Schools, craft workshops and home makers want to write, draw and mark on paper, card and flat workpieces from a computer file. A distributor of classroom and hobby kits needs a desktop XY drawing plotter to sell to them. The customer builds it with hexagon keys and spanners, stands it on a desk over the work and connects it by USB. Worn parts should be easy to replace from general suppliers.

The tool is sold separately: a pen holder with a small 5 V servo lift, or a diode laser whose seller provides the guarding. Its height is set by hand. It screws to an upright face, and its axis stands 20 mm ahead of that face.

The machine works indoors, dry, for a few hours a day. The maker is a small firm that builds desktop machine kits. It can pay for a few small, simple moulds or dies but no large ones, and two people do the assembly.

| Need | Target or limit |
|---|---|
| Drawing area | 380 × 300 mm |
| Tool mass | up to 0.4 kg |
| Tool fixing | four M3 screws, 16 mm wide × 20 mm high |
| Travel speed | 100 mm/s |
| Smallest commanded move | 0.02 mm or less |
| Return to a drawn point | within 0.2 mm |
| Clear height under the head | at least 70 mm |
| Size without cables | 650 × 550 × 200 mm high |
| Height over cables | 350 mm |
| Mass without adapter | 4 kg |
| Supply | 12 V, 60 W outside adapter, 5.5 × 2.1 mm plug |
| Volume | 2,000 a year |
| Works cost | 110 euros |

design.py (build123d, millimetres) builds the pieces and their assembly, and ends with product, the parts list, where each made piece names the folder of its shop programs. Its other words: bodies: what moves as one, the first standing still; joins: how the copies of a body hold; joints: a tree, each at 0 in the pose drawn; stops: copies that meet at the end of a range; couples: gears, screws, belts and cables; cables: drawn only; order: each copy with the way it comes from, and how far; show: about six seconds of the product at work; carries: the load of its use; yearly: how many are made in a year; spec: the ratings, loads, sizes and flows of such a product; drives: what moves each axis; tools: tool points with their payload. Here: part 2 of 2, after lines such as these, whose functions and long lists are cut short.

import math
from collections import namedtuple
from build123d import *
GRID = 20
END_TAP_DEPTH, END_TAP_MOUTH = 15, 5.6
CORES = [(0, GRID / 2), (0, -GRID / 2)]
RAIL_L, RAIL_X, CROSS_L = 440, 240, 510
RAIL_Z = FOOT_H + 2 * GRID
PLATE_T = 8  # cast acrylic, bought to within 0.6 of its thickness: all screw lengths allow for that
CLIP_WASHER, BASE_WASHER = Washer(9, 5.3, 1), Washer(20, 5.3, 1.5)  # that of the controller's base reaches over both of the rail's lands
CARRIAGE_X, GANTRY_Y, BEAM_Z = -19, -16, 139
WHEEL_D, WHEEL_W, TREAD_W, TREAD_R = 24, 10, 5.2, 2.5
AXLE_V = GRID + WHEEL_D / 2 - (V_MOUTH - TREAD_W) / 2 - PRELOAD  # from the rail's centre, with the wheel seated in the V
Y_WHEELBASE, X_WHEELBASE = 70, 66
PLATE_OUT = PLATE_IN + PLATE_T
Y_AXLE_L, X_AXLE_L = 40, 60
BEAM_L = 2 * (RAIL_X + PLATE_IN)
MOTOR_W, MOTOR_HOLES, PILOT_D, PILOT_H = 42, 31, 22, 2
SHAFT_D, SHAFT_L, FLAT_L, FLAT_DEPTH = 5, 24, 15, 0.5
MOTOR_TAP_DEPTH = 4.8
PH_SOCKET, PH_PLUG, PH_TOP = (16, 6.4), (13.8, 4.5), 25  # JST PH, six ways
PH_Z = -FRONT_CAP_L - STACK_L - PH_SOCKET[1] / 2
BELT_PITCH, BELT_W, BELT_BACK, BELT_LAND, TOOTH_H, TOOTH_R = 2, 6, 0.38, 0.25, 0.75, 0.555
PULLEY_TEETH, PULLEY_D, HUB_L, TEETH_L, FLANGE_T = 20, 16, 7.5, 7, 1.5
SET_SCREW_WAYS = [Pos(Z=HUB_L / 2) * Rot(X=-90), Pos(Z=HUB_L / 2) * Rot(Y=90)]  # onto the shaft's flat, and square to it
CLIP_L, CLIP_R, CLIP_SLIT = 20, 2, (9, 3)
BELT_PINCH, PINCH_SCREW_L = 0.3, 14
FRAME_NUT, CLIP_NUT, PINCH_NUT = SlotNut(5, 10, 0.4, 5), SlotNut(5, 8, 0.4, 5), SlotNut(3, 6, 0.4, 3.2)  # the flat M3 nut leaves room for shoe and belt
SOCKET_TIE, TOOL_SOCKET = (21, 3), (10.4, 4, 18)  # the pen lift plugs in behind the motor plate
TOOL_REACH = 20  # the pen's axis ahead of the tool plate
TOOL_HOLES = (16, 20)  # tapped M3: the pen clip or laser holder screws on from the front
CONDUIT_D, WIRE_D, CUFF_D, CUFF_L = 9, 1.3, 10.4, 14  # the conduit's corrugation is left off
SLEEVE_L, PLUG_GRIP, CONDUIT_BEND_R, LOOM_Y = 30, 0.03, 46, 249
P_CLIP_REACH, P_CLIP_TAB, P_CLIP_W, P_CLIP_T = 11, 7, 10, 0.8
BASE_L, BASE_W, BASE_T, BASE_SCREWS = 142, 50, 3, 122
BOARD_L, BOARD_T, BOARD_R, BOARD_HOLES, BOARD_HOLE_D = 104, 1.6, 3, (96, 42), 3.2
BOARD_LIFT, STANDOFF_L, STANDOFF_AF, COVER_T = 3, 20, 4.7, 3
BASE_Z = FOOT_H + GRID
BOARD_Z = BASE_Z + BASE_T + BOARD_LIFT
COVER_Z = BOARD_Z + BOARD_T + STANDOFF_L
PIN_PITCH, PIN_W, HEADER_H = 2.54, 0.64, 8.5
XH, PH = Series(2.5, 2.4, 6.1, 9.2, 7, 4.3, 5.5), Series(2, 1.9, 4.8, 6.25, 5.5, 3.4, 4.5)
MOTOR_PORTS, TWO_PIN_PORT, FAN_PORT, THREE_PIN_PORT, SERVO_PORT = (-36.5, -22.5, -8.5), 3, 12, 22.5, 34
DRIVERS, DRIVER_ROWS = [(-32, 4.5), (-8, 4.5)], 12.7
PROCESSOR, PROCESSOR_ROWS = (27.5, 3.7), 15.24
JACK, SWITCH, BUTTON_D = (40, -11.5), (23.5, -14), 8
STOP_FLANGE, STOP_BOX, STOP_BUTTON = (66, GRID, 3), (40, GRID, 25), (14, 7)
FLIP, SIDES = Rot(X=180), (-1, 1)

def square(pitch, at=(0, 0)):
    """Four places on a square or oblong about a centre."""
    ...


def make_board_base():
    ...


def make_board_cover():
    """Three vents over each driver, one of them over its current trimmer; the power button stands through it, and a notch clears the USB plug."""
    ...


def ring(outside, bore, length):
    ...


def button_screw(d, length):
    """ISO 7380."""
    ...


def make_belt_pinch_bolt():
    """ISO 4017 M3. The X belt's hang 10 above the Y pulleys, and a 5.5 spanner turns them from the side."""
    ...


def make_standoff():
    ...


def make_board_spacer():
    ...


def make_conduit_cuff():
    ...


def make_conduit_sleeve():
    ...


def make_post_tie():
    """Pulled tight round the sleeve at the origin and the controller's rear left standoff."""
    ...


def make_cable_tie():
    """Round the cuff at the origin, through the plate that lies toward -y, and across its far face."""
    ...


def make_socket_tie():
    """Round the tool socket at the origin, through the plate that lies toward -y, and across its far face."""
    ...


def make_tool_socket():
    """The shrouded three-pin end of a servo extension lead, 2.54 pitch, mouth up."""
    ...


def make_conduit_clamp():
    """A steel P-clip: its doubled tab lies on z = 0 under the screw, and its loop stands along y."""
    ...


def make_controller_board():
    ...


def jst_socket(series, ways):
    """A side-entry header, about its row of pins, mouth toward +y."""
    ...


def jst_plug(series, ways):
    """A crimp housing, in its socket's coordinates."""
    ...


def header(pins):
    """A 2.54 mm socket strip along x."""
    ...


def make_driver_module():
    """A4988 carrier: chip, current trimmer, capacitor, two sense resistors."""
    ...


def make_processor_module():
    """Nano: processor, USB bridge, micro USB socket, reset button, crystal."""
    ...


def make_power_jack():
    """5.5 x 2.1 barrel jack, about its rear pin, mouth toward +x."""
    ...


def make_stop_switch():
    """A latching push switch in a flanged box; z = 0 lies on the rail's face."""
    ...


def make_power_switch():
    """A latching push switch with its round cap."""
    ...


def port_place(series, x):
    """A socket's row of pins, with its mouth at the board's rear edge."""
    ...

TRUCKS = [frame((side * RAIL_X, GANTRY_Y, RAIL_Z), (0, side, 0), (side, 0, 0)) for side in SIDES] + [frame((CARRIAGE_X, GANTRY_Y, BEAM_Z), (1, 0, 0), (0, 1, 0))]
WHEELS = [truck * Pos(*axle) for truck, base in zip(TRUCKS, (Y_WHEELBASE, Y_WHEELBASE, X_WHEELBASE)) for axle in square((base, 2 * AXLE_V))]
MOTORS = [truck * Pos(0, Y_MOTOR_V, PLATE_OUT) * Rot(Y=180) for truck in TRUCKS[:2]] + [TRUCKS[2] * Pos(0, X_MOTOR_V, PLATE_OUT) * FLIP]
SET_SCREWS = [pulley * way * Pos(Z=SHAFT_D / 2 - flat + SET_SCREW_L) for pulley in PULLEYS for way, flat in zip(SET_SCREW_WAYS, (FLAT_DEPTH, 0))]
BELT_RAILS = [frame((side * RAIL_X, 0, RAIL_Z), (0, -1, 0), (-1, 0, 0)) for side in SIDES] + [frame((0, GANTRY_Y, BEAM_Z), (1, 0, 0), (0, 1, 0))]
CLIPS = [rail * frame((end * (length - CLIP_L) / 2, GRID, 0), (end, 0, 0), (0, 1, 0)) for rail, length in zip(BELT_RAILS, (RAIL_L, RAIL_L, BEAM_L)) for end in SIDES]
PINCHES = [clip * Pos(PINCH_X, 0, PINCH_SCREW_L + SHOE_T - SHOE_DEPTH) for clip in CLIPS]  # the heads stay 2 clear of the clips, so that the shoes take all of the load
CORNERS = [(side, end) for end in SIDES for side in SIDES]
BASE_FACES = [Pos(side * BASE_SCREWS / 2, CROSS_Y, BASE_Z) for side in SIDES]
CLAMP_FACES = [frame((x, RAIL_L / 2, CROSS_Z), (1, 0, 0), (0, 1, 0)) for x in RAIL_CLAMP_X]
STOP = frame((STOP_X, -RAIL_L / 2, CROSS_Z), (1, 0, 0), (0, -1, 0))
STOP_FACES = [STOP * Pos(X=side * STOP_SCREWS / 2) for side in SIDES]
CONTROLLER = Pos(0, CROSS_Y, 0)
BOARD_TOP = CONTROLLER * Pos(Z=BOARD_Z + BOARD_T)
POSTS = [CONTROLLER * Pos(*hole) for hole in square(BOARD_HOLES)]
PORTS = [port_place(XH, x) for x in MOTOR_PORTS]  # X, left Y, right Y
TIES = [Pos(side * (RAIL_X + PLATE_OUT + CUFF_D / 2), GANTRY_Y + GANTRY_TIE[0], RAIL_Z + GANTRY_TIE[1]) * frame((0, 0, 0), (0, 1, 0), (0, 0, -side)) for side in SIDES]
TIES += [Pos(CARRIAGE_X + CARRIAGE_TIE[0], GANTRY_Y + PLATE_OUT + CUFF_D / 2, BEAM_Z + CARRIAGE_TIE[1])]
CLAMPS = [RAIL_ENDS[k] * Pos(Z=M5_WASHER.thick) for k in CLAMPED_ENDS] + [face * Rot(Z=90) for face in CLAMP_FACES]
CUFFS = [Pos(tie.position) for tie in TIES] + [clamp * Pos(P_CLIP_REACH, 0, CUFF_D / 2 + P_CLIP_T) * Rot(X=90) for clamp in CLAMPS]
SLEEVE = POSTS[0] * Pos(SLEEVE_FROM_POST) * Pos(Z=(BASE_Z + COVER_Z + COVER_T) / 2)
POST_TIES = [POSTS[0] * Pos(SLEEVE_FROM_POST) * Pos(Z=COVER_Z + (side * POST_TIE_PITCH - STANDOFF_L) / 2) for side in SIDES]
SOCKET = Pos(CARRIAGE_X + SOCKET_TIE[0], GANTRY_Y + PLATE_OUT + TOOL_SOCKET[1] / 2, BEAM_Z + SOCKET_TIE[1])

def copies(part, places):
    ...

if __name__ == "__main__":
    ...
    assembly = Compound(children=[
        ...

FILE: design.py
        *copies(make_belt_pinch_bolt(), [pinch * Rot(Z=90) for pinch in PINCHES[4:]]),  # Belt pinch bolt
        CONTROLLER * Pos(Z=BASE_Z) * make_board_base(),  # Board base-1
        *copies(ring(*BASE_WASHER), [face * Pos(Z=BASE_T) for face in BASE_FACES]),  # Base washer
        *copies(button_screw(5, 10), [face * Pos(Z=BASE_T + BASE_WASHER.thick) for face in BASE_FACES]),  # Base screw
        *copies(make_board_spacer(), [post * Pos(Z=BASE_Z + BASE_T) for post in POSTS]),  # Board spacer
        CONTROLLER * Pos(Z=BOARD_Z) * make_controller_board(),  # Controller board-1
        *copies(make_standoff(), [post * Pos(Z=BOARD_Z + BOARD_T) for post in POSTS]),  # Standoff
        *copies(button_screw(3, 12), [post * Pos(Z=BASE_Z) * FLIP for post in POSTS]),  # Board screw
        CONTROLLER * Pos(Z=COVER_Z) * make_board_cover(),  # Board cover-1
        *copies(button_screw(3, 8), [post * Pos(Z=COVER_Z + COVER_T) for post in POSTS]),  # Cover screw
        *copies(header(8), [BOARD_TOP * Pos(x, y + side * DRIVER_ROWS / 2) for x, y in DRIVERS for side in SIDES]),  # Driver header
        *copies(header(15), [BOARD_TOP * Pos(PROCESSOR[0], PROCESSOR[1] + side * PROCESSOR_ROWS / 2) for side in SIDES]),  # Processor header
        *copies(make_driver_module(), [BOARD_TOP * Pos(*at, HEADER_H) for at in DRIVERS]),  # Driver module
        BOARD_TOP * Pos(*PROCESSOR, HEADER_H) * make_processor_module(),  # Processor module-1
        *copies(jst_socket(XH, 4), PORTS),  # Stepper port
        port_place(XH, TWO_PIN_PORT) * jst_socket(XH, 2),  # Two-pin port-1
        port_place(PH, FAN_PORT) * jst_socket(PH, 2),  # Fan port-1
        port_place(XH, THREE_PIN_PORT) * jst_socket(XH, 3),  # Three-pin port-1
        port_place(PH, SERVO_PORT) * jst_socket(PH, 3),  # Servo port-1
        BOARD_TOP * Pos(*JACK) * make_power_jack(),  # Power jack-1
        BOARD_TOP * Pos(*SWITCH) * make_power_switch(),  # Power switch-1
        STOP * make_stop_switch(),  # Stop switch-1
        *copies(button_screw(5, 8), [face * Pos(Z=STOP_FLANGE[2]) for face in STOP_FACES]),  # Stop screw
        *copies(jst_plug(XH, 4), PORTS),  # Board plug
        port_place(PH, SERVO_PORT) * jst_plug(PH, 3),  # Servo plug-1
        SOCKET * make_tool_socket(),  # Tool socket-1
        SOCKET * make_socket_tie(),  # Socket tie-1
        *copies(make_conduit_cuff(), CUFFS),  # Conduit cuff
        SLEEVE * make_conduit_sleeve(),  # Conduit sleeve-1
        *copies(make_post_tie(), POST_TIES),  # Post tie
        *copies(make_cable_tie(), TIES),  # Cable tie
        *copies(make_conduit_clamp(), CLAMPS),  # Conduit clamp
        *copies(button_screw(5, 6), [face * Pos(Z=2 * P_CLIP_T) for face in CLAMP_FACES]),  # Clamp screw
    ])


# ---------------------------------------------------------------- what moves, and how it goes together
def xyz(vector):
    return [round(v, 3) for v in vector]


def way(place, x=0, y=0, z=0):
    """A direction of that place, in the product's frame."""
    return xyz((place * Pos(x, y, z)).position - place.position)


def named(piece, index, each=1):
    """The copies of a piece that belong to the group of that index."""
    return [f"{piece}-{index * each + k + 1}" for k in range(each)]


def span(piece, first, last):
    return [f"{piece}-{k}" for k in range(first, last + 1)]


def put(names, direction=None, travel=30, **more):
    return {"put": [names] if isinstance(names, str) else names, **({"from": direction, "travel": travel} if direction else {}), **more}


UP, DOWN, FRONT, REAR = [0, 0, 1], [0, 0, -1], [0, -1, 0], [0, 1, 0]
MOTOR_PARTS = {"Motor front cap": 1, "Motor stator": 1, "Motor winding": 1, "Motor insulator": 2, "Motor rear cap": 1, "Motor bearing": 2, "Motor wave washer": 1, "Motor tie screw": 4, "Motor socket": 1, "Motor terminal board": 1}
TRUCK_NAMES = ["left", "right", "x"]
TRUCK_BODIES = ["gantry", "gantry", "carriage"]
TRUCK_JOINTS = ["y", "y", "x"]
TRUCK_PLATES = ["Gantry plate-1", "Gantry plate-2", "Motor plate-1"]
TRUCK_RAILS = ["Y rail-1", "Y rail-2", "X beam-1"]
TRUCK_BELTS = ["Y belt-1", "Y belt-2", "X belt-1"]
TRUCK_LOOPS = ["Y belt loop-1", "Y belt loop-2", "X belt loop-1"]
AXLES = span("Y axle", 1, 8) + span("X axle", 1, 4)
PINCH_SCREWS = span("Belt pinch screw", 1, 4) + span("Belt pinch bolt", 1, 2)


def motor_case(t):
    return [name for piece, each in MOTOR_PARTS.items() for name in named(piece, t, each)]


def spacer_tiers(plate):
    """What stands between a plate and its wheels, from the wheels outward. Plates 0 to 2 are the motors', 3 is the tool plate."""
    return [named("Spacer", plate, 2) + named("Eccentric shim", plate, 2), named("Spacer washer", plate, 2) + named("Eccentric spacer", plate, 2)]


def truck_parts(t):
    each = {"Bearing inner ring": 8, "Bearing shim": 4, "Axle washer": 4, "Axle nut": 4, "Motor washer": 4, "Motor screw": 4, "Motor plug": 1, "Cable tie": 1, "Conduit cuff": 1}
    return [TRUCK_PLATES[t], TRUCK_LOOPS[t], *AXLES[4 * t:4 * t + 4], *sum(spacer_tiers(t), []), *motor_case(t), *[name for piece, count in each.items() for name in named(piece, t, count)]]


def belt_ends(t):
    return [name for piece in ("Belt clip", "Clip nut", "Clip washer", "Clip screw", "Belt shoe", "Pinch nut") for name in named(piece, t, 2)] + PINCH_SCREWS[2 * t:2 * t + 2]


def wheel_steps(w):
    out, back = way(WHEELS[w], z=1), way(WHEELS[w], z=-1)
    first, second = ([f"Bearing outer ring-{2 * w + k}", f"Bearing inner ring-{2 * w + k}"] for k in (1, 2))
    return {"group": f"wheel {w + 1}", "steps": [put(named("Wheel tyre", w)), put(first, back, 15), put(named("Bearing shim", w), out, 15), put(second, out, 15)]}


def drive_steps(t):
    """The pulley is locked on its shaft first, and passes through the plate."""
    back = way(TRUCKS[t], z=-1)
    steps = [put(motor_case(t) + named("Motor rotor", t)), put(named("Pulley", t), back)]
    steps += [put(f"Set screw-{k + 1}", way(SET_SCREWS[k], z=1), 10) for k in (2 * t, 2 * t + 1)]
    return {"group": f"{TRUCK_NAMES[t]} drive", "steps": steps + [put(TRUCK_PLATES[t], back, 40), put(named("Motor washer", t, 4), back), put(named("Motor screw", t, 4), back)]}


def truck_steps(t):
    """The axles stand on their heads in a nest, and pilot everything that is dropped over them."""
    tiers = [span("Axle washer", 13, 16), "Tool plate-1", *spacer_tiers(3)[::-1]] if t == 2 else []
    tiers += [*[f"@wheel {w + 1}" for w in range(4 * t, 4 * t + 4)], *spacer_tiers(t), f"@{TRUCK_NAMES[t]} drive", named("Axle washer", t, 4), named("Axle nut", t, 4)]
    return {"group": f"{TRUCK_NAMES[t]} truck", "steps": [put(AXLES[4 * t:4 * t + 4]), *[put(tier, way(TRUCKS[t], z=1), 70) for tier in tiers]]}


def axis_steps(t):
    """A truck is rolled onto its rail with the eccentrics open. A 10 mm spanner then turns them, on X the two of an axle alike, until the wheels just drag.
    The belt is threaded and pinched at its short end, pulled to 15 N by the other, pinched there, and trimmed."""
    out, ends = way(BELT_RAILS[t], y=1), (2 * t, 2 * t + 1)
    steps = [put(TRUCK_RAILS[t]), put(f"@{TRUCK_NAMES[t]} truck", way(BELT_RAILS[t], x=1), 360)]
    steps += [put(named("Belt shoe", k) + named("Pinch nut", k), way(CLIPS[k], x=1)) for k in ends] + [put(named("Clip nut", k), way(CLIPS[k], x=1)) for k in ends]
    steps += [put(named(piece, t, 2), out) for piece in ("Belt clip", "Clip washer", "Clip screw")]
    return {"group": f"{TRUCK_NAMES[t]} axis", "steps": steps + [put([TRUCK_BELTS[t], TRUCK_LOOPS[t]], in_place="threaded"), put(PINCH_SCREWS[2 * t:2 * t + 2], out)]}


BOARD_PARTS = span("Driver header", 1, 4) + span("Processor header", 1, 2) + span("Stepper port", 1, 3) + ["Two-pin port-1", "Fan port-1", "Three-pin port-1", "Servo port-1", "Power jack-1", "Power switch-1"]
CONTROLLER_STEPS = [
    put("Controller board-1"), put(BOARD_PARTS, UP), put(span("Driver module", 1, 2) + ["Processor module-1"], UP),
    put(span("Board spacer", 1, 4), DOWN), put("Board base-1", DOWN), put(span("Standoff", 1, 4), UP), put(span("Board screw", 1, 4), DOWN),
    put("Board cover-1", UP), put(span("Cover screw", 1, 4), UP)]
ORDER = [
    *[wheel_steps(w) for w in range(12)], *[steps(t) for steps in (drive_steps, truck_steps, axis_steps) for t in range(3)],
    {"group": "controller", "steps": CONTROLLER_STEPS},
    put(span("Cross rail", 1, 2)),
    put("Slot nut-13", [-1, 0, 0], 210), put("Slot nut-14", [1, 0, 0], 210), put("Slot nut-15", [-1, 0, 0], 220), put("Slot nut-16", [1, 0, 0], 250),
    put("Slot nut-17", [1, 0, 0], 150), put("Slot nut-18", [1, 0, 0], 100),
    *[put(f"Slot nut-{2 * c + k}", [side, 0, 0], 50) for c, (side, _) in enumerate(CORNERS) for k in (2, 1)],
    *[put(f"Slot nut-{9 + c}", [side, 0, 0]) for c, (side, _) in enumerate(CORNERS)],
    put(span("Foot", 1, 4), DOWN, 15), put(span("Foot screw", 1, 4), DOWN, 15),
    put("@left axis", UP, 60), put("@right axis", UP, 60),
    put(span("Corner plate", 1, 2), FRONT), put(span("End washer", 1, 4), FRONT), put(span("End screw", 1, 4), FRONT),
    put(span("Corner plate", 3, 4), REAR), put(span("End washer", 5, 8), REAR),
    put(span("Conduit clamp", 1, 2), REAR), put(span("Conduit cuff", 4, 5), UP, 40), put(span("End screw", 5, 8), REAR),
    # The Y rails still slide on the cross rails: they part to let the beam in, and its screws draw them to its length
    put("@x axis", UP, 100), *[put(named(piece, 4 + k, 2), [side, 0, 0]) for k, side in enumerate(SIDES) for piece in ("End washer", "End screw")],
    # With the gantry run to each end in turn, that end's corner plates are set flush with the cross rail's ends and tightened; the diagonals agree within 1
    *[put(named(piece, k, 4), end) for k, end in enumerate((FRONT, REAR)) for piece in ("Corner washer", "Corner screw")],
    put("@controller", UP, 40), *[put(named("Base washer", k), [side, 0, 0]) for k, side in enumerate(SIDES)], put(span("Base screw", 1, 2), UP),
    put("Stop switch-1", FRONT), put(span("Stop screw", 1, 2), FRONT),
    put(span("Conduit clamp", 3, 4), REAR), put("Conduit cuff-6", [-1, 0, 0]), put("Conduit cuff-7", [1, 0, 0]), put(span("Clamp screw", 1, 2), REAR),
    put(span("Motor plug", 1, 3), UP, 15), put(span("Board plug", 1, 3) + ["Servo plug-1"], REAR, 15),
    put(span("Conduit cuff", 1, 3), UP, 40), put(["Conduit sleeve-1", "Tool socket-1"], REAR), put(span("Cable tie", 1, 3) + span("Post tie", 1, 2) + ["Socket tie-1"], in_place="tied"),
]

# ---------------------------------------------------------------- looms
WIRE_COLOURS, TOOL_COLOURS = ["black plastic", "green plastic", "red plastic", "blue plastic"], ["black plastic", "red plastic", "yellow plastic"]
# Points of each arch, from the fixed end over to the moving one: body, place, heading
ARCHES = [[("frame", (side * 261, 222, 176), (side * 0.1, -0.35, 1)), ("gantry", (side * 274, 45, 276), (0, -1, -0.62))] for side in SIDES]
ARCHES += [[("frame", (-43, 236, 212), (0, -0.35, 1)), ("frame", (-49, 110, 294), (-0.03, -1, 0.2)), ("carriage", (-45, 14, 268), (0.1, -0.35, -1))]]  # with slack for the far corner


def point(body, at, heading):
    return [body, xyz(at), xyz(Vector(heading).normalized())]


def conduit_way(t):
    """From the controller to a truck. The Y conduits start in the clamps on the rear rail, lie on the table behind it and rise through the corner clamps."""
    fixed, moving, half = [*CUFFS[3:5], SLEEVE][t].position, CUFFS[t].position, Vector(0, 0, CUFF_L / 2)
    held, lead = Vector(0, 0, SLEEVE_L / 2), []
    if t < 2:
        along = Vector(SIDES[t], 0, 0)
        held, lead = half, [("frame", CUFFS[5 + t].position + along * end * CUFF_L / 2, tuple(along)) for end in SIDES]
        lead += [("frame", (fixed.X - SIDES[t] * CONDUIT_BEND_R, LOOM_Y, CONDUIT_D / 2), tuple(along))]
    return [*lead, ("frame", fixed - held, UP), ("frame", fixed + held, UP), *ARCHES[t], (TRUCK_BODIES[t], moving + half, DOWN), (TRUCK_BODIES[t], moving - half, DOWN)]


def in_conduit(t, lie):
    """A core's way through a conduit, so far off its middle."""
    return [(body, Vector(at) + (lie if heading[2] else Vector(0, lie.Y, -heading[0] * lie.X)), heading) for body, at, heading in conduit_way(t)]


def wire_way(t, k):
    """One core: from its way in the board's plug, through the conduit, over to its way in the motor's plug."""
    port, body, inside = PORTS[(t + 1) % 3], TRUCK_BODIES[t], in_conduit(t, Vector(*square(2 * WIRE_D)[k]))
    start = (port * Pos((k - 1.5) * XH.pitch, XH.mouth + 2, XH.height / 2)).position
    end = (MOTORS[t] * Pos((-5, 1, -1, 5)[k], PH_TOP + 2, PH_Z)).position  # one coil on ways 1 and 4, the other on 3 and 6
    first, below = inside[0][1], inside[-1][1]
    dip, loop = [("frame", (start.X, start.Y + 7, start.Z - 8), DOWN), ("frame", ((start.X + first.X) / 2, first.Y + 2, first.Z - 8 - k), (-1, -0.3, 0))], []
    if t < 2:
        side, dip = SIDES[t], dip[:1]
        loop = [(body, (below.X + side * 2, below.Y - 9, end.Z + 4), (side * 0.8, -1, 0)), (body, (end.X - side * 6, end.Y + 1, end.Z + 7), (side, -0.3, 0))]
    return [("frame", start, REAR), *dip, *inside, *loop, (body, end, DOWN)]


def tool_wire_way(k):
    """Ground, 5 V or signal: from the servo port behind the motors' plugs, through the X conduit, and up into the tool socket."""
    inside = in_conduit(2, Vector((k - 1) * 2 * WIRE_D, 0))
    start = (port_place(PH, SERVO_PORT) * Pos((k - 1) * PH.pitch, PH.mouth + 2, PH.height / 2)).position
    end = (SOCKET * Pos((1 - k) * PIN_PITCH, 0, -TOOL_SOCKET[2] / 2)).position
    first, left, right = inside[0][1], (-1, 0, 0), (1, 0, 0)
    behind = [("frame", (start.X - 14, LOOM_Y + k * WIRE_D, start.Z - 4), left), ("frame", (first.X + 16, LOOM_Y + k * WIRE_D, first.Z - 14), left)]
    return [("frame", start, REAR), *behind, *inside, ("carriage", (end.X - 8, end.Y, end.Z - 9 + k * WIRE_D), right), ("carriage", end, UP)]


STEPPER = "NEMA 17 stepper motor, 42 x 31, 1.8 deg, 1.3 A, 0.22 N m"
Y_BELT, X_BELT = (f"GT2 open timing belt, 6 wide, glass cord, {length} long, trimmed after clamping" for length in (600, 700))


def made(material, finish, folder):
    return {"folder": folder, "material": material, "finish": finish}


def bought(name, material, finish, grams, **more):
    return {"bought": name, "material": material, "finish": finish, "grams": grams, **more}


def tapped(d, start, end):
    return {"male": False, "d": d, "pitch": {3: 0.5, 5: 0.8}[d], "from": xyz(start), "to": xyz(end)}


def profile(folder, length=None):
    threads = [tapped(5, (0, y, end * length / 2), (0, y, end * (length / 2 - END_TAP_DEPTH))) for _, y in CORES for end in SIDES] if length else []
    return {**made("aluminium 6063-T6", "aluminium", folder), "threads": threads}


def slot_nut_piece(size, grams):
    name = f"T-slot nut M{size.d}, 20 series, {size.length} long"
    return bought(name, "mild steel S235", "zinc steel", grams, threads=[tapped(size.d, (0, 0, -size.top), (0, 0, -size.bottom))])


def travel(length, wheelbase, drawn_at):
    """A truck runs until a wheel meets a belt clip: 380 along X and 306 along Y."""
    wheel = math.sqrt((WHEEL_D / 2) ** 2 - (AXLE_V - GRID - PLATE_T) ** 2)
    return [round(side * (length / 2 - CLIP_L - wheelbase / 2 - wheel) - drawn_at, 2) for side in SIDES]


X_RANGE, Y_RANGE = travel(BEAM_L, X_WHEELBASE, CARRIAGE_X), travel(RAIL_L, Y_WHEELBASE, GANTRY_Y)
TRUCK_AXES = [[1, 0, 0], [1, 0, 0], [0, 1, 0]]

product = {
    "name": "A3 Pro desktop XY writing and drawing robot",
    "yearly": 2000,
    "pieces": {
        "Cross rail": profile("cross_rail"),
        "Y rail": profile("y_rail", RAIL_L),
        "X beam": profile("x_beam", BEAM_L),
        "Corner plate": made("acrylic", "clear", "corner_plate"),
        "Gantry plate": made("acrylic", "clear", "gantry_plate"),
        "Tool plate": {**made("acrylic", "clear", "tool_plate"), "threads": [tapped(3, (*hole, PLATE_T), (*hole, 0)) for hole in square(TOOL_HOLES)]},
        "Motor plate": made("acrylic", "clear", "motor_plate"),
        "Belt clip": made("acrylic", "clear", "belt_clip"),
        "Belt shoe": made("stainless steel 304", "stainless steel", "belt_shoe"),
        "Board base": made("acrylic", "black plastic", "board_base"),
        "Board cover": made("acrylic", "clear", "board_cover"),
        "Wheel tyre": bought("V wheel for 20 series V-slot, 24 x 10, seats for two 625 bearings", "acetal (POM)", "black plastic", 3.1),
        "Spacer": made("acetal (POM)", "black plastic", "spacer"),
        "Foot": made("rubber", "black rubber", "foot"),
        "Controller board": made("FR4", "black plastic", "controller_board"),
        # M5 is tightened to 0.5 N m (lock nuts to that above their running torque) and M3 to 0.15: 500 and 250 N, 6 to 13 MPa under the washers
        # Liquid thread locker cracks acrylic, and none is used; the set screws come with a dry nylon patch
        "End screw": {"bought": "ISO4762 M5x20", "finish": "stainless steel"},
        "Corner screw": {"bought": "ISO4762 M5x14", "finish": "stainless steel"},
        **{f"{place} washer": {"bought": "ISO7089 M5", "finish": "stainless steel"} for place in ("End", "Corner", "Spacer", "Axle")},
        "Motor washer": {"bought": "ISO7089 M3", "finish": "stainless steel"},
        "Clip washer": bought("small washer 5.3 x 9 x 1", "stainless steel 304", "stainless steel", 0.3),
        "Base washer": bought("penny washer 5.3 x 20 x 1.5", "stainless steel 304", "stainless steel", 3.4),
        "Foot screw": {"bought": "ISO7380 M5x8", "finish": "stainless steel"},
        "Base screw": {"bought": "ISO7380 M5x10", "finish": "stainless steel"},
        "Clamp screw": {"bought": "ISO7380 M5x6", "finish": "stainless steel"},
        "Stop screw": {"bought": "ISO7380 M5x8", "finish": "stainless steel"},
        "Y axle": {"bought": f"ISO4762 M5x{Y_AXLE_L}", "finish": "stainless steel"},
        "X axle": {"bought": f"ISO4762 M5x{X_AXLE_L}", "finish": "stainless steel"},
        "Axle nut": {"bought": "ISO7040 M5"},
        "Eccentric spacer": bought("eccentric spacer for V wheels, bore 5, 10 across flats, 8.5 long, boss 7.12", "stainless steel 303", "stainless steel", 4.9),
        "Motor screw": {"bought": "ISO4762 M3x12", "finish": "stainless steel"},
        "Clip screw": {"bought": "ISO4762 M5x14", "finish": "stainless steel"},
        "Belt pinch screw": {"bought": f"ISO4762 M3x{PINCH_SCREW_L}", "finish": "stainless steel"},
        "Belt pinch bolt": {"bought": f"ISO4017 M3x{PINCH_SCREW_L}", "finish": "stainless steel"},
        "Set screw": {"bought": "ISO4026 M3x5", "finish": "blackened steel"},
        "Board screw": {"bought": "ISO7380 M3x12", "finish": "stainless steel"},
        "Cover screw": {"bought": "ISO7380 M3x8", "finish": "stainless steel"},
        "Slot nut": slot_nut_piece(FRAME_NUT, 2.3),
        "Clip nut": slot_nut_piece(CLIP_NUT, 1.7),
        "Pinch nut": slot_nut_piece(PINCH_NUT, 0.9),
        "Bearing outer ring": {"bought": "BEARING 625"},
        "Bearing inner ring": {"bought": "BEARING 625"},
        **{f"{place} shim": bought("shim washer 5 x 10 x 1", "stainless steel 304", "steel", 0.45) for place in ("Bearing", "Eccentric")},
        "Motor front cap": bought(STEPPER, "aluminium A380", "aluminium", 25, threads=[tapped(3, (*hole, 0), (*hole, -MOTOR_TAP_DEPTH)) for hole in square(MOTOR_HOLES)]),
        "Motor stator": bought(STEPPER, "electrical steel M400-50A", "black paint", 72),
        "Motor winding": bought(STEPPER, "copper", "copper", 22),
        "Motor insulator": bought(STEPPER, "PA6", "white plastic", 0.5),
        "Motor rear cap": bought(STEPPER, "aluminium A380", "aluminium", 28),
        "Motor rotor": bought(STEPPER, "steel C45", "steel", 52),
        "Motor bearing": bought(STEPPER, "bearing steel 100Cr6", "steel", 5),
        "Motor wave washer": bought(STEPPER, "spring steel", "blackened steel", 0.2),
        "Motor tie screw": bought(STEPPER, "cold-heading steel C10C", "zinc steel", 1.6),
        "Motor socket": bought(STEPPER, "PA6", "white plastic", 0.6),
        "Motor terminal board": bought(STEPPER, "FR4", "green plastic", 0.3),
        "Pulley": bought("GT2 timing pulley, 20 teeth, bore 5", "aluminium 6061-T6", "aluminium", 5.5,
                         threads=[tapped(3, (place * Pos(Z=PULLEY_D / 2)).position, (place * Pos(Z=SHAFT_D / 2)).position) for place in SET_SCREW_WAYS]),
        "Y belt": bought(Y_BELT, "rubber CR", "black rubber", 3.4),
        "Y belt loop": bought(Y_BELT, "rubber CR", "black rubber", 0.6),
        "X belt": bought(X_BELT, "rubber CR", "black rubber", 4),
        "X belt loop": bought(X_BELT, "rubber CR", "black rubber", 0.6),
        "Board spacer": bought("nylon spacer M3, 6 x 3", "PA6", "black plastic", 0.1),
        "Standoff": bought("brass hexagon pillar M3 x 20, tapped through", "brass C360", "brass", 2, threads=[tapped(3, (0, 0, 0), (0, 0, STANDOFF_L))]),
        "Driver header": bought("socket strip 1 x 8, 2.54 mm", "PBT-GF30", "black plastic", 0.7),
        "Processor header": bought("socket strip 1 x 15, 2.54 mm", "PBT-GF30", "black plastic", 1.3),
        "Driver module": bought("A4988 stepper driver module, 35 V 2 A", "FR4", "#b8322a plastic", 1.8),
        "Processor module": bought("Arduino Nano module with micro USB, ATmega328P 16 MHz, no ICSP header fitted", "FR4", "#20242c plastic", 6),
        "Stepper port": bought("JST S4B-XH-A socket, 3 A", "PA6", "white plastic", 0.5),
        "Two-pin port": bought("JST S2B-XH-A socket, 3 A", "PA6", "white plastic", 0.3),
        "Three-pin port": bought("JST S3B-XH-A socket, 3 A", "PA6", "white plastic", 0.4),
        "Fan port": bought("JST S2B-PH-K socket, 2 A", "PA6", "white plastic", 0.2),
        "Servo port": bought("JST S3B-PH-K socket, 2 A", "PA6", "white plastic", 0.2),
        "Power jack": bought("DC barrel jack 5.5 x 2.1, 24 V 8 A", "PBT-GF30", "black plastic", 2),
        "Power switch": bought("latching push switch, two poles, 32 V 0.1 A", "PA6", "black plastic", 1.5),
        "Stop switch": bought("latching push switch in a flanged box, 12 V 5 A, with 5.5 x 2.1 socket and plug leads", "PA6", "red plastic", 25),
        "Board plug": bought("JST XHP-4 plug, 3 A", "PA6", "white plastic", 0.4),
        "Motor plug": bought("JST PHR-6 plug, 2 A", "PA6", "white plastic", 0.4),
        "Servo plug": bought("JST PHR-3 plug, 2 A", "PA6", "white plastic", 0.2),
        "Tool socket": bought("servo lead socket, 3 pins, 2.54 mm, 3 A", "PA6", "black plastic", 0.7),
        "Conduit cuff": bought("rubber sleeve for 9 mm conduit, 14 long", "rubber", "#b4c0dc rubber", 0.4),
        "Conduit sleeve": bought("rubber sleeve for 9 mm conduit, 30 long", "rubber", "#b4c0dc rubber", 0.8),
        **{f"{kind} tie": bought("cable tie 2.5 x 100", "PA6", "white plastic", 0.2, flexible=True) for kind in ("Post", "Cable", "Socket")},
        "Conduit clamp": bought("steel P-clip 10.4, hole 5.3", "galvanised steel DX51D", "zinc steel", 3.4),
    },
    "bodies": {
        "frame": span("Cross rail", 1, 2) + span("Y rail", 1, 2),
        "gantry": ["X beam-1", "X belt-1", *span("End washer", 9, 12), *span("End screw", 9, 12), *truck_parts(0), *truck_parts(1), *belt_ends(2)],
        "carriage": ["Tool plate-1", "Tool socket-1", "Socket tie-1", *span("Axle washer", 13, 16), *sum(spacer_tiers(3), []), *truck_parts(2)],
        **{f"{name} rotor": named("Motor rotor", t) + named("Pulley", t) + named("Set screw", t, 2) for t, name in enumerate(TRUCK_NAMES)},
        **{f"wheel {w + 1}": named("Wheel tyre", w) + named("Bearing outer ring", w, 2) for w in range(12)},
    },
    "joins": [
        *[[outer, f"Wheel tyre-{w + 1}", "press"] for w in range(12) for outer in named("Bearing outer ring", w, 2)],
        *[[part, "Controller board-1", "solder"] for part in BOARD_PARTS],
        *[[f"Driver module-{d + 1}", strip, "press"] for d in range(2) for strip in named("Driver header", d, 2)],
        *[["Processor module-1", strip, "press"] for strip in span("Processor header", 1, 2)],
        *[[f"{plug}-{k}", f"{socket}-{k}", "press"] for plug, socket in (("Board plug", "Stepper port"), ("Motor plug", "Motor socket")) for k in (1, 2, 3)],
        ["Servo plug-1", "Servo port-1", "press"],
        *[[f"Cable tie-{t + 1}", held, "tie"] for t in range(3) for held in (f"Conduit cuff-{t + 1}", TRUCK_PLATES[t])],
        *[[f"Conduit clamp-{k}", f"Conduit cuff-{k + 3}", "clamp"] for k in (1, 2, 3, 4)],
        *[[tie, held, "tie"] for tie in span("Post tie", 1, 2) for held in ("Conduit sleeve-1", "Standoff-1")],
        *[["Socket tie-1", held, "tie"] for held in ("Tool socket-1", "Motor plate-1")],
    ],
    "joints": [
        {"name": "y", "type": "slide", "on": "frame", "moves": "gantry", "at": [0, GANTRY_Y, RAIL_Z], "axis": [0, 1, 0], "range": Y_RANGE},
        {"name": "x", "type": "slide", "on": "gantry", "moves": "carriage", "at": [CARRIAGE_X, GANTRY_Y, BEAM_Z], "axis": [1, 0, 0], "range": X_RANGE},
        *[{"name": f"{name} rotor", "type": "hinge", "on": TRUCK_BODIES[t], "moves": f"{name} rotor", "at": xyz(MOTORS[t].position), "axis": TRUCK_AXES[t]} for t, name in enumerate(TRUCK_NAMES)],
        *[{"name": f"wheel {w + 1}", "type": "hinge", "on": TRUCK_BODIES[w // 4], "moves": f"wheel {w + 1}", "at": xyz(wheel.position), "axis": TRUCK_AXES[w // 4]} for w, wheel in enumerate(WHEELS)],
    ],
    "stops": [
        {"joint": "y", "at": Y_RANGE[0], "between": ["Wheel tyre-2", "Belt clip-2"]},
        {"joint": "y", "at": Y_RANGE[1], "between": ["Wheel tyre-1", "Belt clip-1"]},
        {"joint": "x", "at": X_RANGE[0], "between": ["Wheel tyre-9", "Belt clip-5"]},
        {"joint": "x", "at": X_RANGE[1], "between": ["Wheel tyre-10", "Belt clip-6"]},
    ],
    "couples": [
        # Each pulley rolls along an open belt that stands still, 40 mm a turn; "belt" names only the loop that rides with it
        *[{"follows": f"{name} rotor", "drive": TRUCK_JOINTS[t], "ratio": 360 / (PULLEY_TEETH * BELT_PITCH), "between": [f"Pulley-{t + 1}", TRUCK_BELTS[t]], "belt": TRUCK_LOOPS[t]} for t, name in enumerate(TRUCK_NAMES)],
        # The wheels drive nothing: they are idlers that roll in the V, set tight by the eccentrics
        *[{"follows": f"wheel {w + 1}", "drive": TRUCK_JOINTS[w // 4], "friction": True, "between": [f"Wheel tyre-{w + 1}", TRUCK_RAILS[w // 4]]} for w in range(12)],
    ],
    # 0.22 N m at 1.3 A holds 34 N on the pitch radius, and 26 N at the 1 A that a driver gives without a heat sink
    # At 1 m/s2 with the payload and drag, Y asks about 7 N of its two motors and X about 4 N
    "drives": [
        {"joint": "y", "by": ["Motor stator-1", "Motor rotor-1"], "rated": 16, "peak": 26, "speed": 100},
        {"joint": "y", "by": ["Motor stator-2", "Motor rotor-2"], "rated": 16, "peak": 26, "speed": 100},
        {"joint": "x", "by": ["Motor stator-3", "Motor rotor-3"], "rated": 18, "peak": 26, "speed": 100},
    ],
    # A tool that stays within 30 of the plate's face, where it hangs lower than the cross rails' tops, has the whole 380 x 300
    "tools": [{"on": "Tool plate-1", "at": [CARRIAGE_X, GANTRY_Y - PLATE_OUT - TOOL_REACH, BEAM_Z], "payload_kg": 0.4}],
    "carries": [{"on": ["Tool plate-1"], "newtons": 4}],
    # 12 V, 5 A: the outside adapter, through the stop switch on the front rail, jack J1, fuse F1 and transistor Q2. Switch SW1 works Q2's gate and also cuts all drives
    # The supply lead lies on the desk round the right side and, like the adapter, isn't drawn
    # 5 V, 0.1 A: the processor module's regulator, for the drivers' logic, fed through diode D3, which keeps USB off the 12 V rail. 5 V, 1 A: converter U1, for the pen-lift servo
    # X motor: driver A2, 1 A a phase, port J2, the middle loom
    # Left and right Y motors: driver A3, 1 A a phase through both in series, ports J3 (reversed) and J4, the left and right looms
    # Pen lift: ground, 5 V and the processor's pulse from port J8, by three more cores in the middle loom, to the tool socket on the carriage
    # Free ports, for a laser that brings its own lead: J5 two-pin laser, J6 fan, J7 three-pin laser. No brakes, encoders or limit switches
    "cables": [
        *[{"d": CONDUIT_D, "finish": "black plastic", "through": [point(*p) for p in conduit_way(t)]} for t in range(3)],
        *[{"d": WIRE_D, "finish": colour, "through": [point(*p) for p in wire_way(t, k)]} for t in range(3) for k, colour in enumerate(WIRE_COLOURS)],
        *[{"d": WIRE_D, "finish": colour, "through": [point(*p) for p in tool_wire_way(k)]} for k, colour in enumerate(TOOL_COLOURS)],
    ],
    "order": ORDER,
    "show": [
        {"move": {"x": -80, "y": -80}, "seconds": 0.8}, {"move": {"x": 120, "y": -80}, "seconds": 2},
        {"move": {"x": 20, "y": 80}, "seconds": 1.9}, {"move": {"x": -80, "y": -80}, "seconds": 1.9}, {"move": {"x": 0, "y": 0}, "seconds": 0.8}],
    "spec": {"grams": 3500, "volts": 12, "watts": 60, "mates": [["Gantry plate-1", "NEMA 17"], ["Motor plate-1", "NEMA 17"]]},
}
